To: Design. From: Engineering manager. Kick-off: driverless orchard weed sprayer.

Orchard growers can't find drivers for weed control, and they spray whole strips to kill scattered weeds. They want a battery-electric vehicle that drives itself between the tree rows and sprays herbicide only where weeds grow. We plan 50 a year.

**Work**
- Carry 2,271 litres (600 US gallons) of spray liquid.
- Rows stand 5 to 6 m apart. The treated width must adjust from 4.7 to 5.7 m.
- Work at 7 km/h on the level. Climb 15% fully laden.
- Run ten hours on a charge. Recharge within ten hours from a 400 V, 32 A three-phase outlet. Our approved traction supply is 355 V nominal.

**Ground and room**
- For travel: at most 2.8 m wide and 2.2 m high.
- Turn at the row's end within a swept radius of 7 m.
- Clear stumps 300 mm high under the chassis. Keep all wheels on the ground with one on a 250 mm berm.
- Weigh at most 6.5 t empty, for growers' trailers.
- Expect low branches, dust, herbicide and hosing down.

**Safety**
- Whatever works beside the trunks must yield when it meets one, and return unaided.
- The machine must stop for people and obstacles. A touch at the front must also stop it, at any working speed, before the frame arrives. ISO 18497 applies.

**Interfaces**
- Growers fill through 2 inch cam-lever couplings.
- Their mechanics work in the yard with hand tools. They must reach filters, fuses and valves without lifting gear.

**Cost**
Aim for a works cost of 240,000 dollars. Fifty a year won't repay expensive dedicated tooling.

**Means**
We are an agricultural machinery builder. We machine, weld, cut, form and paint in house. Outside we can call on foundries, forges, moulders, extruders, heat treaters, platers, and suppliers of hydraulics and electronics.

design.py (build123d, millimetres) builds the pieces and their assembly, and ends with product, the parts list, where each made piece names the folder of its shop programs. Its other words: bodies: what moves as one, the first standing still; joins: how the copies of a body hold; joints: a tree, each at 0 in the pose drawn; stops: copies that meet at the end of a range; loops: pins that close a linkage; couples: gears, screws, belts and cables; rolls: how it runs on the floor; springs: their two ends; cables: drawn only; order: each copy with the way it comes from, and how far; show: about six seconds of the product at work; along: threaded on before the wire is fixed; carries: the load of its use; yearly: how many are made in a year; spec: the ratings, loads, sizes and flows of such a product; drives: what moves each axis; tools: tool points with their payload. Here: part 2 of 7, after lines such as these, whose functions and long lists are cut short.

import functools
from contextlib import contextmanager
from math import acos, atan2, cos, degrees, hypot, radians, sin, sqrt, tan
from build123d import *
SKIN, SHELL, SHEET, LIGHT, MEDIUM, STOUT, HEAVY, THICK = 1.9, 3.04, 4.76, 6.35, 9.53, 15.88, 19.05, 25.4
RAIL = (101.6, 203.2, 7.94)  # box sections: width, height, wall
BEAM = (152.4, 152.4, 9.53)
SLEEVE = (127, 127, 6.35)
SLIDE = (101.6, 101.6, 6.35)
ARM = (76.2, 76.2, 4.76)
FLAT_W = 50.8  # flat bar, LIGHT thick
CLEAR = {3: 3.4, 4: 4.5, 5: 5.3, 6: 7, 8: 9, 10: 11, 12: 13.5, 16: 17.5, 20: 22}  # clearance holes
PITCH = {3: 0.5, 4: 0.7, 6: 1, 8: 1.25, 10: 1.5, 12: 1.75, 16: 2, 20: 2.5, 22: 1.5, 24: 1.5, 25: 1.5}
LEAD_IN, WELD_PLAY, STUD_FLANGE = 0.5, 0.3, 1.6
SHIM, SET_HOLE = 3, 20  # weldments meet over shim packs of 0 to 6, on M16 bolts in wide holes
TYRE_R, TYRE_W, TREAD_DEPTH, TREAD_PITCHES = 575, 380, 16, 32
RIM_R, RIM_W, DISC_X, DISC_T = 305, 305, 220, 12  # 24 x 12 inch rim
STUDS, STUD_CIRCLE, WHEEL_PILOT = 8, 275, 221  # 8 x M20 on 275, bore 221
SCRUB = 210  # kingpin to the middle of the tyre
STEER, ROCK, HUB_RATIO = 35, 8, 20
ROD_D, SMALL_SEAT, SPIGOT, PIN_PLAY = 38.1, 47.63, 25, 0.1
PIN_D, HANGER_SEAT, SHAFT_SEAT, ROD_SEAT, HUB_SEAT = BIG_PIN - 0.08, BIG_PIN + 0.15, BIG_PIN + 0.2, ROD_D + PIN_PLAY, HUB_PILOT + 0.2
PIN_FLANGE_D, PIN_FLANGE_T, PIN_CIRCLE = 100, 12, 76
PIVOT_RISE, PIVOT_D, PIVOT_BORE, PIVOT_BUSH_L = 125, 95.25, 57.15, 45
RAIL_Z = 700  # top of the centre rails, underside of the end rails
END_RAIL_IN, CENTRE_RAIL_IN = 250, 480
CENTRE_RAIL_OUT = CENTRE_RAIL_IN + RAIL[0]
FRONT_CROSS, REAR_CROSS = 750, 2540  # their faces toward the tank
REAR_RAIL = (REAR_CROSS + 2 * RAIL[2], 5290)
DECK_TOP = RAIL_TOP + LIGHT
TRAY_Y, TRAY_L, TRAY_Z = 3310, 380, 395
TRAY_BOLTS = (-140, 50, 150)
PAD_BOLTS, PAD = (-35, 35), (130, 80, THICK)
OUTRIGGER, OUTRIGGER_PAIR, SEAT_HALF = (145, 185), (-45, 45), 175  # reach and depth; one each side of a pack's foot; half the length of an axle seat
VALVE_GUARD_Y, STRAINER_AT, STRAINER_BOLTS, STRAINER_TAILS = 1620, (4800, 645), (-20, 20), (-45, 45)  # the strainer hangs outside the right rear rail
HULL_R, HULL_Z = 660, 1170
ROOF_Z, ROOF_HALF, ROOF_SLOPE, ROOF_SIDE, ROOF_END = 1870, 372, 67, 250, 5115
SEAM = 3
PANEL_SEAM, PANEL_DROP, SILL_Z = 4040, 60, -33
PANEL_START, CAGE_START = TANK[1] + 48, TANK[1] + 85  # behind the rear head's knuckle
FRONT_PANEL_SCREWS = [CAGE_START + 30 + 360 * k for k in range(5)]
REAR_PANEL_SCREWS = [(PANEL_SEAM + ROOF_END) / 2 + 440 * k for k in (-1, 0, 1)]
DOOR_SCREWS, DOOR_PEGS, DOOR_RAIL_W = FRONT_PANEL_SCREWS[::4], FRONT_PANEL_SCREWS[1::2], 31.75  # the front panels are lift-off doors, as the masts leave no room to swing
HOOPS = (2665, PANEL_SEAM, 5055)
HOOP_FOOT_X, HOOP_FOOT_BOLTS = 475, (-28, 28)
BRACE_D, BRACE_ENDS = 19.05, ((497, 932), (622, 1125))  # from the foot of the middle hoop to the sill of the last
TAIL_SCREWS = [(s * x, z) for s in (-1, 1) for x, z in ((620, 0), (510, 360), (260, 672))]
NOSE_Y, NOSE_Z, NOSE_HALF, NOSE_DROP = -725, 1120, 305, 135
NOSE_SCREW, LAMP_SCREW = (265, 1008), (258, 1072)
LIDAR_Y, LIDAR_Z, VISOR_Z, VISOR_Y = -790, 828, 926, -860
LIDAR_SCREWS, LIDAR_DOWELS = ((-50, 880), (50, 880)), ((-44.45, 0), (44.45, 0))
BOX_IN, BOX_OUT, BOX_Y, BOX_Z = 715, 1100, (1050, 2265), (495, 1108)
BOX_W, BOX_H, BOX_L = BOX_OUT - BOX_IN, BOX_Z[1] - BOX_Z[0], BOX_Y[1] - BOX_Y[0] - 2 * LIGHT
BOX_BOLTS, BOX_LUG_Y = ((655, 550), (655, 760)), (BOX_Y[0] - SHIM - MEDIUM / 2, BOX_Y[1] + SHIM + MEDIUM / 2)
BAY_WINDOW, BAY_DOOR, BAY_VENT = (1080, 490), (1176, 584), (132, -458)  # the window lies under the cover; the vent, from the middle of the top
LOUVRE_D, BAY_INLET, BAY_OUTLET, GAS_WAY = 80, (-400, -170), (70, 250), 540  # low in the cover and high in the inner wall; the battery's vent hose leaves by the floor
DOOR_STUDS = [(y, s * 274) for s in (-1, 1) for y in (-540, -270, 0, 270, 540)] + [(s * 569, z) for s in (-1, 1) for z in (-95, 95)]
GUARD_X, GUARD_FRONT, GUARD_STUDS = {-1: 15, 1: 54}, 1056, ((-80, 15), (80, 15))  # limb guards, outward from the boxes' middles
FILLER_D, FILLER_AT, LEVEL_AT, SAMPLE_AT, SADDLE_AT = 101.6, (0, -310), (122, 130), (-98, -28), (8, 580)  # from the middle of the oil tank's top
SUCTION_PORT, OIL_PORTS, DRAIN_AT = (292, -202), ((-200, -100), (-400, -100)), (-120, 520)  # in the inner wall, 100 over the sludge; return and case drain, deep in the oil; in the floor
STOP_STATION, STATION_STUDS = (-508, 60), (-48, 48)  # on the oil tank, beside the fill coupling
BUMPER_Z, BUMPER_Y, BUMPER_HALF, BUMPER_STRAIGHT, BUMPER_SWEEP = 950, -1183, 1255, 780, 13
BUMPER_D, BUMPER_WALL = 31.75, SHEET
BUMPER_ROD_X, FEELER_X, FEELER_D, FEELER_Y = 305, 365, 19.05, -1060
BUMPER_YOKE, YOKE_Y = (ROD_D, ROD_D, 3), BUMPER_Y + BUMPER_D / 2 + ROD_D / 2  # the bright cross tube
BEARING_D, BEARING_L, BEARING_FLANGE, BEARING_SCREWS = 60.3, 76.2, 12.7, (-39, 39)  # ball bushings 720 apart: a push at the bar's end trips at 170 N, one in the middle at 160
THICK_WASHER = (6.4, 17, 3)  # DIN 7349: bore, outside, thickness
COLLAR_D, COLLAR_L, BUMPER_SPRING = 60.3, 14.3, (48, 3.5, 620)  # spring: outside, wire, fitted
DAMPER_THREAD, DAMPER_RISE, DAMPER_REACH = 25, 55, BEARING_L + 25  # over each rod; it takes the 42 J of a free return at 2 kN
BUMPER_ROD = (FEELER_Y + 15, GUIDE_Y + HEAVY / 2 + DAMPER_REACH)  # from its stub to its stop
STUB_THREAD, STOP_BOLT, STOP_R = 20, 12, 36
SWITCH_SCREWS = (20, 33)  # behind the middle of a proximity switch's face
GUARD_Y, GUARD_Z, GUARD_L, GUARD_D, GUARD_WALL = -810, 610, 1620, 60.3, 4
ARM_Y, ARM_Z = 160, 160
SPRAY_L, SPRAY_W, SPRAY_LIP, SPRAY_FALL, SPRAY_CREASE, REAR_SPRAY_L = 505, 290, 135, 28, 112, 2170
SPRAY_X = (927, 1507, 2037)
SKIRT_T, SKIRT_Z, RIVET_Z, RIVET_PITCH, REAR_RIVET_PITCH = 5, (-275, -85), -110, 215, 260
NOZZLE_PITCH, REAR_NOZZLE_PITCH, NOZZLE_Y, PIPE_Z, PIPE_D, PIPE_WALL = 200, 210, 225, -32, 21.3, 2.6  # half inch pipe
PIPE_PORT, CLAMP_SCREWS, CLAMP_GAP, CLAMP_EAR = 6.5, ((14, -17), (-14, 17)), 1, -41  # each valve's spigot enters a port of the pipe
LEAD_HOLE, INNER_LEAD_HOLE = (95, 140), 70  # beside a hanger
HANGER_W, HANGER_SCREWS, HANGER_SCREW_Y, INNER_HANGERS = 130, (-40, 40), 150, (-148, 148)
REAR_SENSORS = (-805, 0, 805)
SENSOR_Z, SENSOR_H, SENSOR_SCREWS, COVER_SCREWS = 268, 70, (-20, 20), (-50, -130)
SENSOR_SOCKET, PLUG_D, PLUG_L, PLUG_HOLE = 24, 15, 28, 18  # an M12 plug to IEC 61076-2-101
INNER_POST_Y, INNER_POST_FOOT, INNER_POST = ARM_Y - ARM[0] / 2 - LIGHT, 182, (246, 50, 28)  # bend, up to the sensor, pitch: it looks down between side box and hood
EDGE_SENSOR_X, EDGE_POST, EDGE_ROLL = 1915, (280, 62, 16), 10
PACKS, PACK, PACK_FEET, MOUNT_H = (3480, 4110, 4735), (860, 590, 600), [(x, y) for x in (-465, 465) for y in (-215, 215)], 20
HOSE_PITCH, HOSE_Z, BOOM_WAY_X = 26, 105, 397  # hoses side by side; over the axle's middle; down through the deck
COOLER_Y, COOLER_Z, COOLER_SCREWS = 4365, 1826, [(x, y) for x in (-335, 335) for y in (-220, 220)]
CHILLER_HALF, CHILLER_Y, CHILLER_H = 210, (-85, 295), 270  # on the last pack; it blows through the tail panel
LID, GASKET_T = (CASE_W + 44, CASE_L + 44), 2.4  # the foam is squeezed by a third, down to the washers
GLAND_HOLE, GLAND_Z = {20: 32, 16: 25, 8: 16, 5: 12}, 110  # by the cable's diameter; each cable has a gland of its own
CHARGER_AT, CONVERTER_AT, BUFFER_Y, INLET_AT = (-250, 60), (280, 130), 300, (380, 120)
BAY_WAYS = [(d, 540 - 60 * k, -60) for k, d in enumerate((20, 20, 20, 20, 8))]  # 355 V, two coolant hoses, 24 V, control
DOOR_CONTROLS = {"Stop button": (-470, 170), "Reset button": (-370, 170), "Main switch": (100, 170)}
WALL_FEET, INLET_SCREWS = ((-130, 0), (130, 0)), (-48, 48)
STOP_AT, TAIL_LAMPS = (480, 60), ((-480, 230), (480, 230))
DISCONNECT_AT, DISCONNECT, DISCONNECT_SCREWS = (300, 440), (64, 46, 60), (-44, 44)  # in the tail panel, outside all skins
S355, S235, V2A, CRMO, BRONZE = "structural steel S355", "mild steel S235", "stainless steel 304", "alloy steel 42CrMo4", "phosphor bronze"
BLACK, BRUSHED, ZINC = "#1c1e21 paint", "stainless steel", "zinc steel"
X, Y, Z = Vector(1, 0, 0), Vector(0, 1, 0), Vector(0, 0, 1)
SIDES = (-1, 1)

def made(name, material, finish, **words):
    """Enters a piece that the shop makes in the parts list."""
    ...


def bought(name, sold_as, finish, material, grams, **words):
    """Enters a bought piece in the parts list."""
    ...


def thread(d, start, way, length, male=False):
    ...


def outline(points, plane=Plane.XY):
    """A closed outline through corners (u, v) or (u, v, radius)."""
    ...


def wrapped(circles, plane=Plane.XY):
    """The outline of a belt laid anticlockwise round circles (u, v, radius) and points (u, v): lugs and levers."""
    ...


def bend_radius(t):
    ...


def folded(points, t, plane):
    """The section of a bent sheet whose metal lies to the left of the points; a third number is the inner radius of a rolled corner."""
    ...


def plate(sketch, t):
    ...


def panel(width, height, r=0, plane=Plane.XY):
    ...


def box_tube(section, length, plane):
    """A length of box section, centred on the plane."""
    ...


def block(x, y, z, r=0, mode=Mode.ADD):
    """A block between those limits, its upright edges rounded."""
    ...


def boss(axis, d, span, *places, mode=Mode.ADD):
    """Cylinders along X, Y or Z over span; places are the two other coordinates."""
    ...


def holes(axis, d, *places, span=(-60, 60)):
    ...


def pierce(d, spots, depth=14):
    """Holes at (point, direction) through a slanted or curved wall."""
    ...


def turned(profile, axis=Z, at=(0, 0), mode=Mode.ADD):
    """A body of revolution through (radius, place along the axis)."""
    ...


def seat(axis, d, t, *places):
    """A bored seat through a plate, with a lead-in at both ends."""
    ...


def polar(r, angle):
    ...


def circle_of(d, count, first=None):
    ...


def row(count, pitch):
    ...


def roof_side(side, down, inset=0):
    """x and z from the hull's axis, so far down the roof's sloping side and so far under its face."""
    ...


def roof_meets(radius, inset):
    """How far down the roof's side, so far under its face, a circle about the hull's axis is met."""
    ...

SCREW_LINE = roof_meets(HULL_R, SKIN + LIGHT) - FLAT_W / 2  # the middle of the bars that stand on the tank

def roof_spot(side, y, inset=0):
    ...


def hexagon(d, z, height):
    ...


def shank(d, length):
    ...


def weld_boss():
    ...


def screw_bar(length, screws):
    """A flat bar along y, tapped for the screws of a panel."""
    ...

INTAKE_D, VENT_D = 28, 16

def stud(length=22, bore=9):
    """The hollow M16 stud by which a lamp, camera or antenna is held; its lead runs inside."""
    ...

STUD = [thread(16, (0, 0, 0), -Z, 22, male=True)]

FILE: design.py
@bought("Whip antenna", "stub antenna 2.4 and 5.8 GHz", "black plastic", "ABS", 90, threads=STUD)
def make_whip_antenna():
    with BuildPart() as p:
        turned([(0, 0), (18, 0), (18, 12), (14, 16), (13, 60, 8), (0, 60)])
        stud()
    return p.part


@bought("Radio dome", "low-profile antenna 900 MHz and LTE", "black plastic", "ABS", 320, threads=STUD)
def make_radio_dome():
    with BuildPart() as p:
        block((-42, 42), (-80, 80), (0, 50), 36)
        fillet(p.faces().sort_by(Axis.Z)[-1].edges(), 22)
        stud()
    return p.part


@bought("Camera", "dome camera, 24 V 4 W", "white plastic", "ASA", 450, threads=STUD)
def make_camera():
    with BuildPart() as p:
        turned([(0, 0), (50, 0), (50, 16), (44, 22), (42, 66, 36), (0, 66)])
        pierce(38, [(Vector(0, -27, 58), Vector(0, -0.6, 0.8))], 8)
        stud()
    return p.part


@bought("Camera lens", "dome camera, 24 V 4 W", "black plastic", "glass", 20)
def make_camera_lens():
    with BuildPart() as p:
        turned([(0, -8), (19, -8), (19, 0, 4), (0, 4)])
    return p.part


@bought("Marker lamp", "LED marker lamp, 24 V 3 W", "white plastic", "PC", 140, threads=STUD)
def make_marker_lamp():
    with BuildPart() as p:
        block((-75, 75), (-24, 24), (0, 28), 20)
        fillet(p.faces().sort_by(Axis.Z)[-1].edges(), 10)
        stud()
    return p.part


@bought("Light bar", "LED light bar 20 inch, 24 V 100 W", "white plastic", "aluminium 6063-T6", 2200)
def make_light_bar():
    with BuildPart() as p:
        plate(outline([(0, -34), (0, 34), (-46, 34, 14), (-46, -34, 14)], Plane.YZ), 484)
        block((-272, 272), (-4, 0), (-14, 14))
        holes(Y, CLEAR[8], *[(s * LAMP_SCREW[0], 0) for s in SIDES])
    return p.part


@made("Lidar bracket", V2A, BRUSHED)
def make_lidar_bracket():
    with BuildPart() as p:
        back, top = NOSE_Y + SKIN - LIDAR_Y, VISOR_Z - LIDAR_Z
        plate(folded([(-20, -SHELL), (back, -SHELL), (back, top), (VISOR_Y - LIDAR_Y, top)], SHELL, Plane.YZ), 150)
        holes(Z, CLEAR[6], span=(-10, 10))
        holes(Z, CLEAR[4], *LIDAR_DOWELS, span=(-10, 10))
        holes(Y, CLEAR[8], *[(x, z - LIDAR_Z) for x, z in LIDAR_SCREWS], span=(back - 10, back + 10))
        holes(Y, 20, (0, 32), span=(back - 10, back + 10))
    return p.part


@bought("Lidar", "16-line lidar, 24 V 8 W", "#202830 plastic", "aluminium 6061-T6", 830, threads=[thread(6, (0, 0, 0), Z, 12)])
def make_lidar():
    with BuildPart() as p:
        turned([(0, 0), (51.5, 0), (51.5, 18), (50, 19), (50, 57), (51.5, 58), (51.5, 72, 5), (0, 72)])
        holes(Z, 6, span=(0, 12))
        holes(Z, 4, *LIDAR_DOWELS, span=(0, 5))
    return p.part


# ---------------------------------------------------------------- side panels, hoops and tail
ROLL_TO = 42  # the panels are rolled from the widest line up to this angle


def panel_section():
    """The outside of a curved panel of the right side, from its lower edge to the crease under the roof's edge."""
    (x, z), (c, s), (tc, ts) = roof_side(1, 0, SKIN), polar(1, ROOF_SLOPE), polar(1, ROLL_TO)
    crease = (HULL_R - x * tc - z * ts) / (c * tc - s * ts)
    return [(HULL_R, -PANEL_DROP), (HULL_R, HULL_R * tan(radians(ROLL_TO / 2)), HULL_R - SKIN), roof_side(1, crease, SKIN)]


def door_spot(side, y, inset=0):
    """On the flat along a door's upper edge, so far under its face."""
    (c, s), radius, up = polar(1, ROLL_TO), HULL_R - inset, DOOR_RAIL_W / 2
    return Vector(side * (radius * c - up * s), y, radius * s + up * c), Vector(side * c, 0, s)


def sill_spot(side, y, inset=0):
    return Vector(side * (HULL_R - inset), y, SILL_Z), X * side


FRONT_PANEL_Y, REAR_PANEL_Y = (PANEL_START + PANEL_SEAM) / 2, (PANEL_SEAM + ROOF_END) / 2


@made("Right panel", V2A, BRUSHED)
def make_right_panel():
    with BuildPart() as p:
        plate(folded(panel_section(), SKIN, Plane.XZ), PANEL_SEAM - PANEL_START - SEAM)
        pierce(CLEAR[6], [place(1, y - FRONT_PANEL_Y) for place in (door_spot, sill_spot) for y in DOOR_SCREWS])
        pierce(11, [sill_spot(1, y - FRONT_PANEL_Y) for y in DOOR_PEGS])  # it hangs on two screw heads while its own screws are out
        for first in (7, 25):  # two slanted fields of vent holes
            rays = [(PANEL_START + 35 - FRONT_PANEL_Y + 30 * i + 10 * j, polar(1, first + 2.8 * j)) for i in range(5) for j in range(6)]
            pierce(VENT_D, [(Vector(HULL_R * c, y, HULL_R * s), Vector(c, 0, s)) for y, (c, s) in rays])
    return p.part


@made("Left panel", V2A, BRUSHED)
def make_left_panel():
    with BuildPart() as p:
        add(make_right_panel())
        mirror(about=Plane.YZ, mode=Mode.REPLACE)
    return p.part


@made("Rear panel", V2A, BRUSHED)
def make_rear_panel():
    with BuildPart() as p:
        plate(folded([*panel_section(), roof_side(1, SCREW_LINE - 25, SKIN)], SKIN, Plane.XZ), ROOF_END - PANEL_SEAM - SEAM)  # its top flange lies under the roof's side
        pierce(CLEAR[6], [place(1, y - REAR_PANEL_Y) for place in (roof_spot, sill_spot) for y in REAR_PANEL_SCREWS])
    return p.part


def arch(inset, top, foot_x, foot_z):
    """The corners of the hull's section, so far inside the panels and under the roof, down to a foot."""
    radius, under = HULL_R - inset, inset + SKIN
    x, z = roof_side(1, roof_meets(radius, under), under)
    c, s = polar(1, ROOF_SLOPE)
    half = [(foot_x, foot_z), (radius, -PANEL_DROP), (radius, radius * tan(atan2(z, x) / 2), radius), (x, z), (*roof_side(1, (top - under * c) / s, under), 8)]
    return half + [(-x, *rest) for x, *rest in half[::-1]]


HOOP_FOOT_Z = DECK_TOP + LIGHT - HULL_Z


@made("Hoop", V2A, BRUSHED)
def make_hoop():
    with BuildPart() as p:
        inner = [(HOOP_FOOT_X - 30, HOOP_FOOT_Z), (595, -50, 60), (595, 235, 520), (400, 443), (320, 640, 30)]
        plate(outline(arch(SKIN + LIGHT, SKIN + 0.5, HOOP_FOOT_X + 35, HOOP_FOOT_Z) + [(-x, *rest) for x, *rest in inner] + inner[::-1], Plane.XZ), LIGHT)
        holes(Y, 6, *TAIL_SCREWS)
    return p.part


@made("Hoop foot", V2A, BRUSHED)
def make_hoop_foot():
    with BuildPart() as p:
        plate(panel(76, 86, 8), LIGHT)
        holes(Z, CLEAR[10], *[(0, y) for y in HOOP_FOOT_BOLTS])
    return p.part


CAGE_Y, CAGE_L = (CAGE_START + ROOF_END - 15) / 2, ROOF_END - 15 - CAGE_START


@made("Panel bar", V2A, BRUSHED)
def make_panel_bar():
    with BuildPart() as p:
        screw_bar(CAGE_L, [y - CAGE_Y for y in FRONT_PANEL_SCREWS + REAR_PANEL_SCREWS])
    return p.part


DOOR_RAIL = (CAGE_START, PANEL_SEAM + LIGHT / 2)
PACKER = (CAGE_START, PANEL_SEAM - SEAM)


@made("Door rail", V2A, BRUSHED)
def make_door_rail():
    with BuildPart() as p:
        Box(DOOR_RAIL_W, DOOR_RAIL[1] - DOOR_RAIL[0], LIGHT)
        holes(Z, 6, *[(0, y - sum(DOOR_RAIL) / 2) for y in DOOR_SCREWS])
    return p.part


@made("Roof packer", V2A, BRUSHED)
def make_roof_packer():  # over a door, it stands for the rear panel's flange between roof and bar
    with BuildPart() as p:
        plate(panel(44, PACKER[1] - PACKER[0], 4), SKIN)
        holes(Z, CLEAR[6], *[(0, y - sum(PACKER) / 2) for y in FRONT_PANEL_SCREWS])
    return p.part


@bought("Door screw", "captive stainless panel screw M6 with folding bail, worked by hand", BRUSHED, V2A, 22, threads=[thread(6, (0, 0, 0), -Z, 10, male=True)])
def make_door_screw():
    with BuildPart() as p:
        shank(6, 10)
        turned([(0, 0), (12, 0), (12, 5, 1.5), (9, 5), (9, 2), (7, 2), (7, 5), (0, 5)])
    return p.part


BRACE = [Vector(x, y, z) for (x, z), y in zip(BRACE_ENDS, (HOOPS[1] + LIGHT / 2, HOOPS[2] - LIGHT / 2))]
BRACE_L, BRACE_MITRE = (BRACE[1] - BRACE[0]).length, (BRACE[1] - BRACE[0]).get_angle(Y)


@made("Hoop brace", V2A, BRUSHED)
def make_hoop_brace():
    with BuildPart() as p:
        boss(Z, BRACE_D, (-BRACE_D, BRACE_L + BRACE_D))
        for z, keep in ((0, Keep.TOP), (BRACE_L, Keep.BOTTOM)):
            split(bisect_by=Plane((0, 0, z), z_dir=Z.rotate(Axis.Y, BRACE_MITRE)), keep=keep)
    return p.part


@made("Cooler bar", V2A, BRUSHED)
def make_cooler_bar():
    with BuildPart() as p:
        Box(FLAT_W, HOOPS[2] - HOOPS[1] - LIGHT, LIGHT)
        holes(Z, CLEAR[8], *[(0, COOLER_Y + y - sum(HOOPS[1:]) / 2) for x, y in COOLER_SCREWS if x > 0])
    return p.part


@made("Tail panel", V2A, BRUSHED)
def make_tail_panel():
    with BuildPart() as p:
        plate(outline(arch(SKIN + LIGHT + 1, SKIN + 1.5, HOOP_FOOT_X + 45, HOOP_FOOT_Z + 22), Plane.XZ), SKIN)
        holes(Y, CLEAR[6], *TAIL_SCREWS)
        holes(Y, CLEAR[16], *TAIL_LAMPS)
        holes(Y, 22.5, STOP_AT)
        holes(Y, CLEAR[6], *[(DISCONNECT_AT[0] + x, DISCONNECT_AT[1]) for x in DISCONNECT_SCREWS])
        extrude(panel(DISCONNECT[0] + 2, DISCONNECT[1] + 2, 6, Plane((DISCONNECT_AT[0], 0, DISCONNECT_AT[1]), X, Y)), SKIN, both=True, mode=Mode.SUBTRACT)
        with BuildSketch(Plane.XZ):
            with Locations((0, 220)), GridLocations(220, 45, 3, 5):  # air in
                SlotOverall(190, 11)
            with Locations((0, DECK_TOP + MOUNT_H + PACK[2] + CHILLER_H / 2 - HULL_Z)), GridLocations(190, 22, 2, 11):  # the chiller's air out
                SlotOverall(175, 11)
        extrude(amount=SKIN, both=True, mode=Mode.SUBTRACT)
    return p.part


BUTTON_NECK, BUTTON_THREAD = [(0, -40), (9, -40), (9, -16), (11, -16), (11, 0)], [thread(22, (0, 0, 0), -Z, 16, male=True)]


@bought("Stop button", "emergency stop button 22, two NC contacts 24 V 3 A", "red plastic", "PA6", 120, threads=BUTTON_THREAD)
def make_stop_button():
    with BuildPart() as p:
        turned([*BUTTON_NECK, (30, 0), (30, 3), (14, 3), (14, 22), (20, 24), (20, 36, 8), (0, 38)])
    return p.part


@bought("Reset button", "sealed push button 22, one NO contact 24 V 3 A", "#3060a0 plastic", "PA6", 60, threads=BUTTON_THREAD)
def make_reset_button():
    with BuildPart() as p:
        turned([*BUTTON_NECK, (15, 0), (15, 10, 2), (11, 10), (11, 13), (0, 13)])
    return p.part


@bought("Main switch", "sealed battery isolator 24 V 150 A with key and auxiliary contact, neck M22", "black plastic", "PA6-GF30 V0", 220, threads=BUTTON_THREAD)
def make_main_switch():
    with BuildPart() as p:
        turned([*BUTTON_NECK, (28, 0), (28, 16, 4), (0, 16)])
        block((-5, 5), (-26, 26), (16, 34), 4)
    return p.part


@bought("Button ring", "ring nut M22 x 1.5", "black plastic", "PA6", 4, threads=[thread(22, (0, 0, 0), Z, 9)])
def make_button_ring():
    with BuildPart() as p:
        turned([(11, 0), (15, 0), (15, 9, 1), (11, 9)])
    return p.part


# ---------------------------------------------------------------- side boxes; built for the right side about the middle of the box
def box_half():
    """Inner wall and floor."""
    plate(folded([(-BOX_W / 2, BOX_H / 2 - SHEET), (-BOX_W / 2, -BOX_H / 2), (BOX_W / 2 - SHEET, -BOX_H / 2)], SHEET, Plane.XZ), BOX_L)


def box_cover():
    plate(folded([(BOX_W / 2, -BOX_H / 2), (BOX_W / 2, BOX_H / 2), (-BOX_W / 2, BOX_H / 2)], SHEET, Plane.XZ), BOX_L)


BOX_WALL, BOX_ROOF = (-BOX_W / 2 - 1, -BOX_W / 2 + 6), (BOX_H / 2 - 6, BOX_H / 2 + 1)
BOX_X, BOX_MID_Y, BOX_MID_Z = (BOX_IN + BOX_OUT) / 2, sum(BOX_Y) / 2, sum(BOX_Z) / 2


@made("Box end", S235, BLACK)
def make_box_end():
    with BuildPart() as p:
        x, z, r = BOX_W / 2, BOX_H / 2, bend_radius(SHEET) + SHEET
        ear_x, ear_top = BOX_BOLTS[0][0] - 32 - BOX_X, BOX_BOLTS[1][1] + 40 - BOX_MID_Z
        plate(outline([(ear_x, -z, 20), (x, -z), (x, z, r), (-x, z), (-x, ear_top + 60, 30), (ear_x, ear_top, 20)], Plane.XZ), LIGHT)
        holes(Y, CLEAR[16], *[(x - BOX_X, z - BOX_MID_Z) for x, z in BOX_BOLTS])
    return p.part


@made("Oil tank floor", S235, BLACK)
def make_oil_tank_floor():
    with BuildPart() as p:
        box_half()
        holes(X, 64 + WELD_PLAY, (-SUCTION_PORT[0], SUCTION_PORT[1]), span=BOX_WALL)
        holes(X, 44.5, *[(-y, z) for y, z in OIL_PORTS], span=BOX_WALL)
        holes(Z, 24, (-DRAIN_AT[0], -DRAIN_AT[1]), span=(-BOX_H, 0))
    return p.part


@made("Oil tank top", S235, BLACK)
def make_oil_tank_top():
    with BuildPart() as p:
        box_cover()
        holes(Z, FILLER_D + WELD_PLAY, (-FILLER_AT[0], -FILLER_AT[1]), span=BOX_ROOF)
        holes(Z, 14, (-LEVEL_AT[0], -LEVEL_AT[1]), span=BOX_ROOF)
        holes(Z, 24, (-SAMPLE_AT[0], -SAMPLE_AT[1]), span=BOX_ROOF)
    return p.part


@bought("Oil port", "weld-in hydraulic elbow 1 inch", BLACK, S235, 600)
def make_oil_port():
    with BuildPart() as p:
        turned([(0, -SHEET), (22, -SHEET), (22, 0), (28, 0), (28, 8), (20, 10), (20, 54), (0, 54)])
        boss(X, 38, (0, 40), (0, 33))
        holes(Z, 25, span=(-SHEET, 46))
        holes(X, 24, (0, 33), span=(0, 40))
    return p.part


SUCTION_AXIS, SUCTION_TAIL = 47, 108


@bought("Suction port", "weld-in angle ball valve 2 inch with long stem and lockable lever", BLACK, S235, 2900)
def make_suction_port():  # 96 l/min pass its bore of 50 at 0.8 m/s; drawn open as one piece
    lever = -BOX_H / 2 - SUCTION_PORT[1] - 20  # it lies under the tank's floor, and swings outward there to shut
    with BuildPart() as p:
        turned([(0, -SHEET), (32, -SHEET), (32, 0), (42, 0), (42, 8), (38, 10), (38, SUCTION_AXIS + 38, 12), (0, SUCTION_AXIS + 38)])
        boss(X, 62, (0, SUCTION_TAIL), (0, SUCTION_AXIS))
        boss(X, 72, (-44, 50), (0, SUCTION_AXIS))
        boss(X, 22, (lever, -44), (0, SUCTION_AXIS))
        block((lever - 8, lever), (-180, 14), (SUCTION_AXIS - 14, SUCTION_AXIS + 14))
        holes(Z, 52, span=(-SHEET, SUCTION_AXIS + 27))
        holes(X, 50, (0, SUCTION_AXIS), span=(0, SUCTION_TAIL))
    return p.part


@bought("Tank plug", "weld-on boss 3/4 inch with magnetic plug", BLACK, S235, 220)
def make_tank_plug():  # drawn as one piece
    with BuildPart() as p:
        turned([(12, 0), (22, 0), (22, 18), (20, 20), (0, 20), (0, 6), (12, 6)])
        hexagon(20, 20, 12)
    return p.part


@bought("Cable saddle", "cable saddle for a lead of 8, on a stud M6", "white plastic", "PA6", 12)
def make_cable_saddle():
    with BuildPart() as p:
        block((-10, 20), (-20, 20), (0, SKIN), 4)
        block((12, 42), (-20, 20), (-STUD_FLANGE, 16), 4)
        holes(Y, 8, (27, 4))
        holes(Z, CLEAR[6])
    return p.part


STATION = "emergency stop station, two NC contacts 24 V 3 A, IP66"


@bought("Stop station", STATION, "#e0b000 plastic", "PC", 160)
def make_stop_station():
    with BuildPart() as p:
        block((-60, 60), (-14, 14), (0, SHELL), 6)
        block((-34, 34), (-34, 34), (0, 42), 6)
        holes(Z, CLEAR[6], *[(x, 0) for x in STATION_STUDS])
    return p.part


@bought("Stop knob", STATION, "red plastic", "PA6", 30)
def make_stop_knob():
    with BuildPart() as p:
        turned([(0, 42), (14, 42), (14, 52), (20, 54), (20, 66, 8), (0, 68)])
    return p.part


@bought("Oil filler", "weld-in filler neck 4 inch with strainer and screwed breather cap", "#c8ccd0 paint", S235, 1900)
def make_oil_filler():
    with BuildPart() as p:
        turned([(0, -160), (45, -160), (FILLER_D / 2, -10), (FILLER_D / 2, 0), (70, 0), (70, 40), (85, 44), (85, 72, 12), (0, 80)])
        block((-8, 8), (20, 60), (70, 105), 6)
    return p.part


@bought("Sensor boss", "weld-on boss M12", BLACK, S235, 60, threads=[thread(12, (0, 0, 0), Z, 14)])
def make_sensor_boss():
    with BuildPart() as p:
        weld_boss()
    return p.part


@bought("Level sensor", "oil level and temperature sensor, 24 V, M12 with bonded seal", ZINC, V2A, 350, threads=[thread(12, (0, 0, 0), -Z, 14, male=True)])
def make_level_sensor():
    with BuildPart() as p:
        turned([(0, -420), (4, -420), (4, -14), (6, -14), (6, 0), (14, 0), (14, 30), (0, 30)])
        hexagon(20, 0, 12)
    return p.part


@bought("Weld stud", "flanged weld stud M6 x 8", ZINC, S235, 5, threads=[thread(6, (0, 0, STUD_FLANGE), Z, 8, male=True)])
def make_weld_stud():
    with BuildPart() as p:
        turned([(0, 0), (8, 0), (8, STUD_FLANGE), (3, STUD_FLANGE), (3, STUD_FLANGE + 7.4), (2.4, STUD_FLANGE + 8), (0, STUD_FLANGE + 8)])
    return p.part


@bought("Earth lug", "ring terminal M6 with toothed washer", "copper", "copper", 6)
def make_earth_lug():
    with BuildPart() as p:
        boss(Z, 13, (0, SKIN))
        block((0, 14), (-4, 4), (0, SKIN))
        block((12, 24), (-4, 4), (0, 8), 1)
        holes(Z, 6.4)
    return p.part


def limb_guard(width, top_width, run, rise):
    """A ramp that lifts branches over what stands behind it."""
    toe = 32
    plate(folded([(run, -STUD_FLANGE), (run, rise), (toe, SKIN), (0, SKIN)], SKIN, Plane.YZ), width)
    ramp, length = Plane((0, toe, SKIN), X, Vector(0, SKIN - rise, run - toe)), hypot(run - toe, rise - SKIN)
    for s in SIDES:
        extrude(outline([(s * width / 2, 8), (s * top_width / 2, length - 14), (s * top_width / 2, length + 20), (s * width, length + 20), (s * width, 8)], ramp), 12, both=True, mode=Mode.SUBTRACT)
        block(sorted((s * top_width / 2, s * width)), (run - 6, run + 1), (-STUD_FLANGE, rise), mode=Mode.SUBTRACT)
    holes(Z, CLEAR[6], *GUARD_STUDS)


@made("Filler guard", V2A, BRUSHED)
def make_filler_guard():
    with BuildPart() as p:
        limb_guard(300, 230, 190, 90)
    return p.part


@made("Corner guard", V2A, BRUSHED)
def make_corner_guard():
    with BuildPart() as p:
        limb_guard(215, 135, 105, 42)
    return p.part


@made("Charger bay floor", S235, BLACK)
def make_charger_bay_floor():
    with BuildPart() as p:
        box_half()
        holes(X, CLEAR[8], *[(y + dy, z + dz) for y, z in (CHARGER_AT, CONVERTER_AT) for dy, dz in WALL_FEET], span=BOX_WALL)
        for d, y, z in BAY_WAYS:
            holes(X, GLAND_HOLE[d], (y, z), span=BOX_WALL)
        holes(Z, 8, (0, 20 - BOX_L / 2), span=(-BOX_H, 0))  # drain
        holes(X, LOUVRE_D, BAY_OUTLET, span=BOX_WALL)
        holes(Z, GLAND_HOLE[8], (0, GAS_WAY), span=(-BOX_H, 0))
        holes(Z, CLEAR[8], *[(0, BUFFER_Y + dy) for dy, _ in WALL_FEET], span=(-BOX_H, 0))
    return p.part


@made("Charger bay top", S235, BLACK)
def make_charger_bay_top():
    with BuildPart() as p:
        box_cover()
        extrude(panel(*BAY_WINDOW, 20, Plane.YZ), BOX_W, X, mode=Mode.SUBTRACT)
        holes(Z, 14, BAY_VENT, span=BOX_ROOF)
    return p.part


@bought("Bay vent", "membrane breather M12 with splash cap, IP67", "black plastic", "PA6", 25, threads=[thread(12, (0, 0, 0), -Z, 12, male=True)])
def make_bay_vent():
    with BuildPart() as p:
        turned([(0, -12), (6, -12), (6, 0), (11, 0), (11, 30), (16, 32), (16, 56, 5), (0, 56)])
    return p.part

@bought("Bay louvre", "push-in louvred vent 80 with filter mat, IP54, 20 cm2 free", "black plastic", "PA6 V0", 45)
def make_bay_louvre():  # EN 62485-2 asks 8 cm2 in and out for this battery
    with BuildPart() as p:
        r = LOUVRE_D / 2
        turned([(r - 3, -12), (r - 1, -12), (r, -9), (r, 0), (r + 6, 0), (r + 6, 3), (r, 8), (0, 8), (0, 2), (r - 3, 2)])
        for y in row(6, 11):
            half = sqrt((r - 4) ** 2 - (abs(y) + 3.5) ** 2)
            block((-half, half), (y - 3.5, y + 3.5), (2, 8), mode=Mode.SUBTRACT)
    return p.part


@made("Bay gasket", "foam", "black rubber")
def make_bay_gasket():  # the cover squeezes it down to the studs' flanges
    with BuildPart() as p:
        extrude(panel(BAY_WINDOW[0] + 36, BAY_WINDOW[1] + 36, 38), GASKET_T, Z)
        extrude(panel(BAY_WINDOW[0] + 4, BAY_WINDOW[1] + 4, 22), GASKET_T, Z, mode=Mode.SUBTRACT)
    return p.part


@made("Charger bay cover", S235, BLACK)
def make_charger_bay_cover():
    with BuildPart() as p:
        extrude(panel(*BAY_DOOR, 20), SHELL, Z)
        holes(Z, CLEAR[6], *DOOR_STUDS, *[(INLET_AT[0] + y, INLET_AT[1]) for y in INLET_SCREWS])
        holes(Z, 70, INLET_AT)
        holes(Z, LOUVRE_D, BAY_INLET)
        holes(Z, 22.5, *DOOR_CONTROLS.values())
    return p.part


# ---------------------------------------------------------------- wheels; x runs outward from the middle of the tyre
WHEEL = "wheel with block-tread tyre 380/70 R24, load index 130 A8 or more, on rim 24 x 12"
TREAD_BLOCKS = [  # across the tread and along it, within one pitch
    [(-200, -50), (-150, -50), (-122, -34), (-112, 8), (-134, 48), (-200, 44)],
    [(-108, -42), (-72, -64), (-38, -30), (-50, 18), (-84, 40), (-98, 6)],
    [(-36, 24), (-22, -26), (14, -44), (36, -6), (24, 44), (-12, 56)],
    [(50, 0), (84, -24), (100, 10), (110, 58), (72, 76), (38, 48)],
    [(200, 2), (200, 96), (152, 96), (124, 70), (114, 22), (138, -6)]]


@bought("Tyre", WHEEL, "#35332f rubber", "rubber NR", 88000)
def make_tyre():
    half, bead, base = TYRE_W / 2, RIM_W / 2, TYRE_R - TREAD_DEPTH

    def both_sides(profile):
        return [(r, -w, *rest) for r, w, *rest in profile] + profile[::-1]

    with BuildPart() as lugs:
        for corners in TREAD_BLOCKS:
            extrude(outline(corners, Plane.XY.offset(base - 75)), 100, Z)
        with BuildPart(mode=Mode.INTERSECT):
            crown = both_sides([(base - 62, half), (TYRE_R - 46, half), (TYRE_R - 24, half - 14), (TYRE_R - 10, half - 42), (TYRE_R, 58)])
            turned(crown + both_sides([(base - 62, half - 16), (base - 24, half - 40)])[::-1], X)
    with BuildPart() as p:
        outside = both_sides([(RIM_R, bead), (RIM_R + 30, bead), (RIM_R + 95, half - 8, 120), (base - 46, half - 8), (base - 16, half - 36), (base - 2, 50)])
        inside = both_sides([(RIM_R, bead - 24), (RIM_R + 100, half - 28), (base - 70, half - 28), (base - 32, half - 56)])
        turned(outside + inside[::-1], X)
        add([lug.rotate(Axis.X, 360 * k / TREAD_PITCHES, transform=True) for k in range(TREAD_PITCHES) for lug in lugs.solids()])
    return p.part


@bought("Rim", WHEEL, BLACK, S355, 52000)
def make_rim():
    with BuildPart() as p:
        bead, disc = RIM_W / 2, DISC_X - SCRUB
        barrel = [(RIM_R + 24, -bead), (RIM_R, -bead), (RIM_R, -90), (RIM_R - 18, -70), (RIM_R - 18, 70), (RIM_R, 90), (RIM_R, bead), (RIM_R + 24, bead)]
        under = [(RIM_R + 24, bead + 7), (RIM_R - 7, bead + 7), (RIM_R - 7, 93), (RIM_R - 25, 73), (RIM_R - 25, disc + DISC_T), (WHEEL_PILOT / 2, disc + DISC_T)]
        turned(barrel + under + [(WHEEL_PILOT / 2, disc), (RIM_R - 25, disc)] + [(r, -x) for r, x in under[3::-1]], X)
        holes(X, CLEAR[20], *circle_of(STUD_CIRCLE, STUDS))
        holes(X, 70, *circle_of(450, STUDS, 0))
    return p.part


# ---------------------------------------------------------------- bumper
BUMPER_BEND_R, BUMPER_BACK = 100, (BUMPER_HALF - BUMPER_STRAIGHT) * tan(radians(BUMPER_SWEEP))


@made("Bumper bar", S355, BLACK)
def make_bumper_bar():
    with BuildPart() as p:
        with BuildLine() as path:
            FilletPolyline((-BUMPER_HALF, BUMPER_BACK), (-BUMPER_STRAIGHT, 0), (BUMPER_STRAIGHT, 0), (BUMPER_HALF, BUMPER_BACK), radius=BUMPER_BEND_R)
        with BuildSketch(Plane(path.line @ 0, z_dir=path.line % 0)):
            Circle(BUMPER_D / 2)
            Circle(BUMPER_D / 2 - BUMPER_WALL, mode=Mode.SUBTRACT)
        sweep()
    return p.part


def tube_plug(d, wall):
    r = d / 2 - wall
    turned([(0, -14), (r - 1, -14), (r, -12), (r, 0), (d / 2, 0), (d / 2, 5, 4), (0, 5)])


@bought("Bar plug", "ribbed plug for tube 31.75", "black plastic", "LDPE", 6)
def make_bar_plug():
    with BuildPart() as p:
        tube_plug(BUMPER_D, BUMPER_WALL)
    return p.part


@bought("Pipe cap", "ribbed plug for pipe 60.3", "#8c9094 plastic", "LDPE", 20)
def make_pipe_cap():
    with BuildPart() as p:
        tube_plug(GUARD_D, GUARD_WALL)
    return p.part


@made("Bumper yoke", V2A, BRUSHED)
def make_bumper_yoke():
    with BuildPart() as p:
        box_tube(BUMPER_YOKE, 2 * FEELER_X, Plane.YZ)
    return p.part


@made("Rod stub", V2A, "chrome", threads=[thread(STUB_THREAD, (0, 0, -5), -Z, 25, male=True)])
def make_rod_stub():  # it is welded to the yoke, as the hardened rod can't be
    with BuildPart() as p:
        r, length = ROD_D / 2, BUMPER_ROD[0] - YOKE_Y - ROD_D / 2
        turned([(0, length), (r - 1, length), (r, length - 1), *threaded_end(r, 0, STUB_THREAD)])
    return p.part


@made("Bumper rod", "hardened shaft steel", "chrome", threads=[thread(STUB_THREAD, (0, 0, 0), Y, 35)])
def make_bumper_rod():
    length = BUMPER_ROD[1] - BUMPER_ROD[0]
    with BuildPart() as p:
        boss(Y, ROD_D, (0, length))
        for d, end, way, depth in ((STUB_THREAD, 0, 1, 35), (STOP_BOLT, length, -1, 26)):  # tapped in its soft core
            holes(Y, d, span=(end, end + way * depth))
            holes(Y, round(d - PITCH[d] + 0.01, 1), span=(end, end + way * (depth + 8)))
    return p.part


@made("Rod stop", S355, ZINC)
def make_rod_stop():  # it comes home on the damper, and is the switch's target: the switch doesn't see the rod itself
    with BuildPart() as p:
        plate(wrapped([(0, 0, STOP_R), (0, DAMPER_RISE, 20)], Plane.XZ), HEAVY)
        holes(Y, CLEAR[STOP_BOLT])
    return p.part


@made("Feeler rod", V2A, "chrome")
def make_feeler_rod():
    with BuildPart() as p:
        boss(Y, FEELER_D, (0, NOSE_Y - FEELER_Y + 70))
    return p.part


@made("Feeler link", V2A, BRUSHED)
def make_feeler_link():
    with BuildPart() as p:
        plate(wrapped([(0, 0, 27), (FEELER_X - BUMPER_ROD_X, 0, 17)], Plane.XZ), LIGHT)
        holes(Y, ROD_D + WELD_PLAY)
        holes(Y, FEELER_D + WELD_PLAY, (FEELER_X - BUMPER_ROD_X, 0))
    return p.part


@bought("Clamp collar", "stainless slit clamp collar 1 1/2 inch with its screw, holds 5 kN", BRUSHED, V2A, 180)
def make_clamp_collar():  # it carries only the spring's 180 N
    with BuildPart() as p:
        r, outer = ROD_D / 2, COLLAR_D / 2
        turned([(r + LEAD_IN, 0), (outer, 0), (outer, COLLAR_L), (r + LEAD_IN, COLLAR_L), (r, COLLAR_L - LEAD_IN), (r, LEAD_IN)])
        block((-1, 1), (-outer, 0), (0, COLLAR_L), mode=Mode.SUBTRACT)
        boss(X, 6, (-12, 12), (-24.5, COLLAR_L / 2))
        boss(X, 10, (12, 20), (-24.5, COLLAR_L / 2))
    return p.part


@bought("Rod bearing", "self-aligning linear ball bushing 1 1/2 inch in a two-bolt flange housing, greased, with end covers and wipers", ZINC, "bearing steel 100Cr6", 1150)
def make_rod_bearing():  # its balls are left out
    with BuildPart() as p:
        r, outer = ROD_D / 2 + 0.02, BEARING_D / 2
        extrude(wrapped([(BEARING_SCREWS[0], 0, 9), (0, -1, outer), (BEARING_SCREWS[1], 0, 9), (0, 1, outer)]), BEARING_FLANGE, Z)
        boss(Z, BEARING_D, (0, BEARING_L))
        turned([(0, 0), (r + 1, 0), (r, 1), (r, BEARING_L - 1), (r + 1, BEARING_L), (0, BEARING_L)], mode=Mode.SUBTRACT)
        holes(Z, CLEAR[8], *[(x, 0) for x in BEARING_SCREWS], span=(0, BEARING_FLANGE))
    return p.part


@bought("Return damper", "shock absorber M25 x 1.5, stroke 25, 130 J, with stop collar and lock nut", "blackened steel", "steel C45", 330, threads=[thread(DAMPER_THREAD, (0, 0, 0), -Z, HEAVY, male=True)])
def make_return_damper():  # pushed in by the rod's stop, and drawn as one piece
    with BuildPart() as p:
        r = DAMPER_THREAD / 2
        turned([(0, -HEAVY), (r - 1, -HEAVY), (r, 1 - HEAVY), (r, DAMPER_REACH - 10), (10, DAMPER_REACH - 10), (10, DAMPER_REACH, 1), (0, DAMPER_REACH)])
        hexagon(20, 0, 8)
    return p.part


@bought("Thick washer", "DIN 7349 washer 6.4 x 17 x 3", ZINC, S235, 5)
def make_thick_washer():  # spans the wide holes of the floating bearing
    bore, outside, t = THICK_WASHER
    with BuildPart() as p:
        boss(Z, outside, (0, t))
        holes(Z, bore)
    return p.part


@made("Bumper spring", "spring steel", "blackened steel")
def make_bumper_spring():
    outer, wire, length = BUMPER_SPRING
    with BuildPart() as p:
        boss(Z, outer, (0, length))
        holes(Z, outer - 2 * wire, span=(0, length))
    return p.part


@bought("Proximity switch", "inductive safety switch 52 x 30 x 14, range 10, 24 V; it opens when its target leaves", "#e0b000 plastic", "PBT-GF30", 60)
def make_proximity_switch():
    with BuildPart() as p:
        block((-15, 15), (-12, 40), (0, 8), 3)
        block((-15, 15), (-12, 12), (0, 14), 3)
        holes(Z, CLEAR[4], *[(0, y) for y in SWITCH_SCREWS])
    return p.part


@bought("Bumper switch", "flush inductive safety switch 48 x 16 x 8, range 5 on all metals, 24 V; it opens when its target leaves", "#e0b000 plastic", "PBT-GF30", 30)
def make_bumper_switch():  # the rod's stop lies 2.8 over it; the rod is four ranges above and the bearing five ahead
    with BuildPart() as p:
        block((-8, 8), (-8, 40), (0, 5.5), 2)
        block((-8, 8), (-8, 8), (0, 8), 2)
        holes(Z, CLEAR[4], *[(0, y) for y in SWITCH_SCREWS])
    return p.part


@bought("Horn", "warning horn 24 V 2 A on a stud M8", "black plastic", "PA6", 300, threads=[thread(8, (0, 0, 0), -Z, 14, male=True)])
def make_horn():
    with BuildPart() as p:
        turned([(0, -14), (4, -14), (4, 0), (20, 0), (24, 18), (45, 24), (45, 36, 4), (36, 44), (0, 44)])
    return p.part


@made("Guard tube", S235, "#8c9094 paint")
def make_guard_tube():
    with BuildPart() as p:
        boss(X, GUARD_D, (-GUARD_L / 2, GUARD_L / 2))  # 2 inch pipe
        holes(X, GUARD_D - 2 * GUARD_WALL, span=(-GUARD_L, GUARD_L))
    return p.part


@made("Guard arm", S355, BLACK)
def make_guard_arm():
    with BuildPart() as p:
        plate(wrapped([(0, 0, 48), (370, 130, 30), (370, 250, 20), (200, 250, 20)], Plane.YZ), MEDIUM)
        holes(X, GUARD_D + WELD_PLAY)
    return p.part


# ---------------------------------------------------------------- spray hoods; y runs back from their front edge
def spray_hood(length, hangers, nozzles, rivets, leads):
    plate(folded([(SPRAY_W, -SPRAY_LIP), (SPRAY_W, 0), (SPRAY_CREASE, 0), (0, -SPRAY_FALL), (0, -SPRAY_LIP)], SKIN, Plane.YZ), length)
    holes(Z, CLEAR[6], *[(x + dx, HANGER_SCREW_Y) for x in hangers for dx in HANGER_SCREWS])
    for x in nozzles:  # slots, as one pipe may lie under two hoods
        extrude(wrapped([(x - 3, NOZZLE_Y, CLEAR[6] / 2), (x + 3, NOZZLE_Y, CLEAR[6] / 2)]), SKIN, -Z, mode=Mode.SUBTRACT)
    holes(Z, 22, *[(x, LEAD_HOLE[1]) for x in leads])  # the plugs of the valve leads pass
    holes(Y, CLEAR[5], *[(x, RIVET_Z) for x in rivets], span=(-1, SPRAY_W + 1))


NOZZLES, REAR_NOZZLES = row(3, NOZZLE_PITCH), row(11, REAR_NOZZLE_PITCH)
RIVETS, REAR_RIVETS = row(3, RIVET_PITCH), row(9, REAR_RIVET_PITCH)
INNER_LEADS, REAR_LEADS = [s * INNER_LEAD_HOLE for s in SIDES], [x + LEAD_HOLE[0] for x in REAR_SENSORS]


@made("Spray hood", V2A, BRUSHED)
def make_spray_hood():
    with BuildPart() as p:
        spray_hood(SPRAY_L, [0], NOZZLES, RIVETS, LEAD_HOLE[:1])
    return p.part


@made("Inner spray hood", V2A, BRUSHED)
def make_inner_spray_hood():
    with BuildPart() as p:
        spray_hood(SPRAY_L, INNER_HANGERS, NOZZLES, RIVETS, INNER_LEADS)
    return p.part


@made("Rear spray hood", V2A, BRUSHED)
def make_rear_spray_hood():
    with BuildPart() as p:
        spray_hood(REAR_SPRAY_L, REAR_SENSORS, REAR_NOZZLES, REAR_RIVETS, REAR_LEADS)
    return p.part


def riveted_strip(length, z, t, rivets):
    plate(outline([(x * length / 2, h, 4) for x, h in ((-1, z[0]), (1, z[0]), (1, z[1]), (-1, z[1]))], Plane.XZ), t)
    holes(Y, CLEAR[5], *[(x, RIVET_Z) for x in rivets])


@made("Skirt", "rubber EPDM", "black rubber")
def make_skirt():
    with BuildPart() as p:
        riveted_strip(SPRAY_L, SKIRT_Z, SKIRT_T, RIVETS)
    return p.part


@made("Rear skirt", "rubber EPDM", "black rubber")
def make_rear_skirt():
    with BuildPart() as p:
        riveted_strip(REAR_SPRAY_L, SKIRT_Z, SKIRT_T, REAR_RIVETS)
    return p.part


@made("Skirt strip", V2A, BRUSHED)
def make_skirt_strip():
    with BuildPart() as p:
        riveted_strip(SPRAY_L - 20, (RIVET_Z - 22, RIVET_Z + 22), SKIN, RIVETS)
    return p.part


@made("Rear skirt strip", V2A, BRUSHED)
def make_rear_skirt_strip():
    with BuildPart() as p:
        riveted_strip(REAR_SPRAY_L - 20, (RIVET_Z - 22, RIVET_Z + 22), SKIN, REAR_RIVETS)
    return p.part


@made("Hood hanger", S235, BLACK)
def make_hood_hanger():
    with BuildPart() as p:
        web = ARM_Y - ARM[0] / 2 - LIGHT
        plate(folded([(web, ARM_Z + 22), (web, 0), (ARM_Y + 30, 0)], LIGHT, Plane.YZ), HANGER_W)
        holes(Z, 6, *[(x, HANGER_SCREW_Y) for x in HANGER_SCREWS], span=(-1, 10))
    return p.part


POST_FOOT = ARM_Z - 22


@made("Sensor post", S235, BLACK)
def make_sensor_post():
    with BuildPart() as p:
        plate(outline([(-40, POST_FOOT), (40, POST_FOOT), (40, SENSOR_Z + 34, 10), (-40, SENSOR_Z + 34, 10)], Plane.XZ), LIGHT)
        holes(Y, CLEAR[8], *[(0, SENSOR_Z + z) for z in SENSOR_SCREWS])
        holes(Y, PLUG_HOLE, (SENSOR_SOCKET, SENSOR_Z))
    return p.part


def leaning_sensor(post, roll=0):
    """The place of a sensor on a bent post."""
    bend, up, pitch = post
    return Pos(0, 0, bend) * Rot(pitch, 0, 0) * Pos(0, 0, up) * Rot(0, roll, 0)


def bent_post(post, foot, roll=0):
    bend, up, pitch = post
    back, rise = polar(up + 36, 90 + pitch)
    plate(folded([(back, bend + rise), (0, bend), (0, foot)], LIGHT, Plane.YZ), 90)
    face = Plane(leaning_sensor(post, roll))
    pierce(CLEAR[8], [(face.from_local_coords((0, 0, z)), face.y_dir) for z in SENSOR_SCREWS])
    pierce(PLUG_HOLE, [(face.from_local_coords((SENSOR_SOCKET, 0, 0)), face.y_dir)])


@made("Inner post", S235, BLACK)
def make_inner_post():
    with BuildPart() as p:
        bent_post(INNER_POST, INNER_POST_FOOT)
    return p.part


@made("Left edge post", S235, BLACK)
def make_left_edge_post():
    with BuildPart() as p:
        bent_post(EDGE_POST, POST_FOOT, EDGE_ROLL)  # the outermost sensor looks ahead and out under the trees
    return p.part


@made("Right edge post", S235, BLACK)
def make_right_edge_post():
    with BuildPart() as p:
        bent_post(EDGE_POST, POST_FOOT, -EDGE_ROLL)
    return p.part


@bought("Weed sensor", "chlorophyll weed sensor with blue light and four valve outputs, 24 V 25 W", "black plastic", "PA6-GF30", 1100,
        threads=[thread(8, (0, 0, z), -Y, 16) for z in SENSOR_SCREWS] + [thread(6, (0, y, SENSOR_H / 2), -Z, 12) for y in COVER_SCREWS]
        + [thread(12, (SENSOR_SOCKET, 0, 0), -Y, 10) | {"pitch": 1}])
def make_weed_sensor():
    with BuildPart() as p:
        half = SENSOR_H / 2
        plate(outline([(0, -half), (0, half), (-180, half, 6), (-180, -1, 6), (-130, -half, 6)], Plane.YZ), 110)
        pierce(30, [(Vector(x, -155, -18), Vector(0, 34, 50)) for x in (-34, 0, 34)], 2)  # lamp and detector windows
        holes(Y, 8, *[(0, z) for z in SENSOR_SCREWS], span=(0, -16))
        holes(Y, 12, (SENSOR_SOCKET, 0), span=(0, -10))  # keyed socket
        holes(Z, 6, *[(0, y) for y in COVER_SCREWS], span=(half, half - 12))
    return p.part


@made("Sensor cover", V2A, "#e4e2d8 paint")
def make_sensor_cover():
    with BuildPart() as p:
        extrude(folded([(73, -45), (73, SKIN), (-73, SKIN), (-73, -45)], SKIN, Plane.XZ.offset(1)), 200, -Y)
        holes(Z, CLEAR[6], *[(0, y) for y in COVER_SCREWS])
    return p.part


@bought("Sensor plug", "keyed M12 plug, eight poles, moulded on its lead", "black plastic", "TPU", 15, threads=[thread(12, (0, 0, 0), -Z, 9, male=True) | {"pitch": 1}])
def make_sensor_plug():
    with BuildPart() as p:
        turned([(0, -9), (5.5, -9), (6, -8.5), (6, 0), (PLUG_D / 2, 0), (PLUG_D / 2, PLUG_L, 1), (0, PLUG_L)])
    return p.part


@bought("Grommet", "push-in grommet 22, bore 12", "black rubber", "rubber EPDM", 4)
def make_grommet():
    with BuildPart() as p:
        turned([(6, -5), (10, -5), (11, -3), (11, 0), (14, 0), (14, 2), (6, 3)])
    return p.part


PIPE_AXIS = PIPE_Z + SKIN  # under the hood's top


@bought("Nozzle valve", "clamp-on solenoid nozzle valve 24 V 6 W with inlet spigot, FKM saddle seal and 40 degree even fan 03", "black plastic", "acetal (POM)", 160)
def make_nozzle_valve():  # the seal round its spigot is drawn as part of the saddle
    with BuildPart() as p:
        block((-18, 18), (-23, 23), (CLAMP_EAR, PIPE_AXIS - CLAMP_GAP / 2), 4)
        block((-18, 18), (-12, 12), (-58, CLAMP_EAR), 4)
        turned([(0, -58), (12, -58), (12, -70), (15, -70), (15, -86), (6, -92), (0, -92)])
        boss(Y, 20, (-62, -8), (0, -62))
        holes(X, PIPE_D, (0, PIPE_AXIS))
        r, tip = PIPE_PORT / 2 - 0.15, PIPE_AXIS - PIPE_D / 2 + PIPE_WALL
        turned([(0, -45), (r, -45), (r, tip - LEAD_IN), (r - LEAD_IN, tip), (0, tip)])
        holes(Z, 4, span=(tip, -92))
        holes(Z, CLEAR[4], *CLAMP_SCREWS, span=(CLAMP_EAR, 0))
    return p.part


@bought("Nozzle clamp", "upper clamp half for a nozzle body on half inch pipe, with threaded inserts", "black plastic", "PA6-GF30", 50,
        threads=[thread(6, (0, 0, 0), -Z, 12)] + [thread(4, (x, y, PIPE_AXIS + CLAMP_GAP / 2), Z, 12) for x, y in CLAMP_SCREWS])
def make_nozzle_clamp():
    with BuildPart() as p:
        split_z = PIPE_AXIS + CLAMP_GAP / 2
        block((-18, 18), (-23, 23), (split_z, 0), 4)
        holes(X, PIPE_D, (0, PIPE_AXIS))
        holes(Z, 6, span=(0, -12))
        holes(Z, 4, *CLAMP_SCREWS, span=(split_z, split_z + 12))
    return p.part


def pipe_span(first, last):
    return first - PIPE_OVERHANG, last + PIPE_OVERHANG


PIPE_OVERHANG, ELBOW_X, ELBOW_L = 33, 16, 40  # past the last nozzle; the elbow's leg: past the pipe's end, and its length
INNER_NOZZLES, OUTER_NOZZLES = ([hood + x for hood in hoods for x in NOZZLES] for hoods in (SPRAY_X[:1], SPRAY_X[1:]))
INNER_PIPE, OUTER_PIPE, REAR_PIPE = (pipe_span(nozzles[0], nozzles[-1]) for nozzles in (INNER_NOZZLES, OUTER_NOZZLES, REAR_NOZZLES))


@bought("Hose elbow", "compression elbow for half inch pipe with hose tail and clip", "#2a2c30 plastic", "PP-GF30", 45)
def make_hose_elbow():
    with BuildPart() as p:
        turned([(0, 29), (13, 29, 4), (13, 2), (17, 2), (17, -14), (PIPE_D / 2, -14), (PIPE_D / 2, 0), (7, 0), (7, 23), (0, 23)], X)
        boss(Z, 20, (-8, -ELBOW_L), (ELBOW_X, 0))
        holes(Z, 11, (ELBOW_X, 0), span=(0, -ELBOW_L))
    return p.part


def spray_pipe(span, nozzles):
    boss(X, PIPE_D, (0, span[1] - span[0]))
    holes(X, PIPE_D - 2 * PIPE_WALL, span=(0, span[1] - span[0]))
    holes(Z, PIPE_PORT, *[(x - span[0], 0) for x in nozzles], span=(0, -PIPE_D))


@made("Inner pipe", V2A, BRUSHED)
def make_inner_pipe():
    with BuildPart() as p:
        spray_pipe(INNER_PIPE, INNER_NOZZLES)
    return p.part


@made("Outer pipe", V2A, BRUSHED)
def make_outer_pipe():
    with BuildPart() as p:
        spray_pipe(OUTER_PIPE, OUTER_NOZZLES)
    return p.part


@made("Rear pipe", V2A, BRUSHED)
def make_rear_pipe():
    with BuildPart() as p:
        spray_pipe(REAR_PIPE, REAR_NOZZLES)
    return p.part


@made("Pipe plug", V2A, BRUSHED)
def make_pipe_plug():
    with BuildPart() as p:
        r = PIPE_D / 2 - PIPE_WALL - 0.1
        turned([(0, 5), (9.5, 5), (10, 4.5), (10, 0), (r, 0), (r, -7), (r - 1, -8), (0, -8)])
    return p.part


# ---------------------------------------------------------------- frame
FRONT_RAIL = (NOSE_Y + SKIN, FRONT_CROSS)
SWITCH_Y = BUMPER_ROD[1] + 8  # under the front of the rod's stop, which leaves it after 10


@made("Centre rail", S355, BLACK)
def make_centre_rail():
    with BuildPart() as p:
        box_tube(RAIL, REAR_CROSS - FRONT_CROSS, Plane.XZ)
    return p.part


@made("Cross member", S355, BLACK)
def make_cross_member():
    with BuildPart() as p:
        box_tube(RAIL, 2 * CENTRE_RAIL_OUT, Plane.YZ)
    return p.part


@made("Front rail", S355, BLACK)
def make_front_rail():
    with BuildPart() as p:
        front, half = (FRONT_RAIL[0] - FRONT_RAIL[1]) / 2, RAIL[1] / 2
        box_tube(RAIL, -2 * front, Plane.XZ)
        split(bisect_by=Plane((0, front + half, 0), z_dir=(0, 1, 1)))  # mitred, to keep the nose slim
        holes(Z, 4, *[(0, SWITCH_Y - y - sum(FRONT_RAIL) / 2) for y in SWITCH_SCREWS], span=(half - 10, half))
    return p.part


@made("Rear rail", S355, BLACK)
def make_rear_rail():
    with BuildPart() as p:
        box_tube(RAIL, REAR_RAIL[1] - REAR_RAIL[0], Plane.XZ)
        holes(X, 8, *[(TRAY_Y + y - sum(REAR_RAIL) / 2, 0) for y in TRAY_BOLTS])
    return p.part


@made("Tail member", S355, BLACK)
def make_tail_member():
    with BuildPart() as p:
        box_tube(SLEEVE, 2 * END_RAIL_IN, Plane.YZ)
        holes(Z, 10, span=(0, -SLEEVE[1]))  # drain
    return p.part


@made("Rail cap", S355, BLACK)
def make_rail_cap():
    with BuildPart() as p:
        plate(panel(RAIL[0] - 6, RAIL[1] - 6, 13), LIGHT)
        holes(Z, 12, (0, -78))  # drain
    return p.part


@made("Mitre cap", S355, BLACK)
def make_mitre_cap():
    with BuildPart() as p:
        plate(panel(RAIL[0] - 6, 272, 13), LIGHT)
        holes(Z, 12, (0, -105))
    return p.part


@made("Knee", S355, BLACK)
def make_knee():  # it is welded round three walls of the cross member, and so takes the rail's moment into all of them
    with BuildPart() as p:
        r, reach, foot = 2 * RAIL[2], 2 * RAIL[2] - RAIL[0], -RAIL[1] - WELD_PLAY
        jaw = [(reach, 0), (0, 0, r), (0, foot, r), (reach, foot)]
        plate(outline(jaw + [(reach, foot - 35, 10), (55, foot - 35, 30), (165, 0, 20), (165, 150, 15), (reach, 150, 15)], Plane.YZ), MEDIUM)
    return p.part


@made("Axle seat", S355, BLACK)
def make_axle_seat():  # it is welded along the beam's top, round its corners and down both its sides
    with BuildPart() as p:
        half, top, r = (BEAM[0] + WELD_PLAY) / 2, BEAM[1] / 2, 2 * BEAM[2]
        side = [(half, top, r), (half, r - top), (115, r - top, 15), (SEAT_HALF, 140, 20), (SEAT_HALF, 285, 20)]
        plate(outline(side + [(-y, *rest) for y, *rest in side[::-1]], Plane.YZ), MEDIUM)
        extrude(panel(112, 32, 10, Plane((0, 0, HOSE_Z + 1), Y, X)), MEDIUM, both=True, mode=Mode.SUBTRACT)  # hoses to the wheel motor
    return p.part


@made("Pivot hanger", S355, BLACK)
def make_pivot_hanger():
    with BuildPart() as p:
        plate(outline([(-END_RAIL_IN, 20), (-70, -62, 40), (70, -62, 40), (END_RAIL_IN, 20), (END_RAIL_IN, 183), (-END_RAIL_IN, 183)], Plane.XZ), THICK)
        seat(Y, HANGER_SEAT, THICK)
        holes(Y, 10, *circle_of(PIN_CIRCLE, 4))
    return p.part


ROCK_PAD_X = (RAIL_Z - SHELL - TYRE_R - PIVOT_RISE + (PIVOT_RISE - BEAM[1] / 2) / cos(radians(ROCK))) / tan(radians(ROCK))  # the beam meets its outer edge


@made("Rock pad", S355, BLACK)
def make_rock_pad():
    with BuildPart() as p:
        plate(panel(55, 130, 6), SHELL)
    return p.part


@made("Bolt pad", S355, BLACK)
def make_bolt_pad():
    with BuildPart() as p:
        plate(panel(*PAD[:2], 10, Plane.YZ), PAD[2])
        holes(X, 16, *[(y, 0) for y in PAD_BOLTS])
    return p.part


@bought("Shim pack", "slotted stainless shims 50 x 50 for M16, picked to fill 0 to 6", BRUSHED, V2A, 45)
def make_shim_pack():  # drawn as one piece
    with BuildPart() as p:
        extrude(outline([(-25, -25, 4), (-9, -25), (-9, 9, 8), (9, 9, 8), (9, -25), (25, -25, 4), (25, 25, 4), (-25, 25, 4)]), SHIM, Z)
    return p.part


@made("Valve guard", S355, BLACK)
def make_valve_guard():  # it meets a stump before the agitator and the outlet valve do
    with BuildPart() as p:
        box_tube(SLIDE, 2 * CENTRE_RAIL_OUT, Plane.YZ)
    return p.part


@made("Strainer bracket", S355, BLACK)
def make_strainer_bracket():
    with BuildPart() as p:
        plate(outline([(-85, -45, 15), (85, -45, 15), (85, 150, 8), (-85, 150, 8)], Plane.YZ), LIGHT)
        holes(X, 44, *[(y, 0) for y in STRAINER_TAILS])
        holes(X, CLEAR[8], *[(0, z) for z in STRAINER_BOLTS])
    return p.part


@made("Box lug", S355, BLACK)
def make_box_lug():
    with BuildPart() as p:
        (x, low), (_, high) = [(x - CENTRE_RAIL_OUT, z - RAIL_Z) for x, z in BOX_BOLTS]
        plate(outline([(0, low - 35), (x + 36, low - 35, 15), (x + 36, high + 36, 15), (x - 36, high + 36, 15), (0, -18)], Plane.XZ), MEDIUM)
        holes(Y, CLEAR[16], (x, low), (x, high))
    return p.part
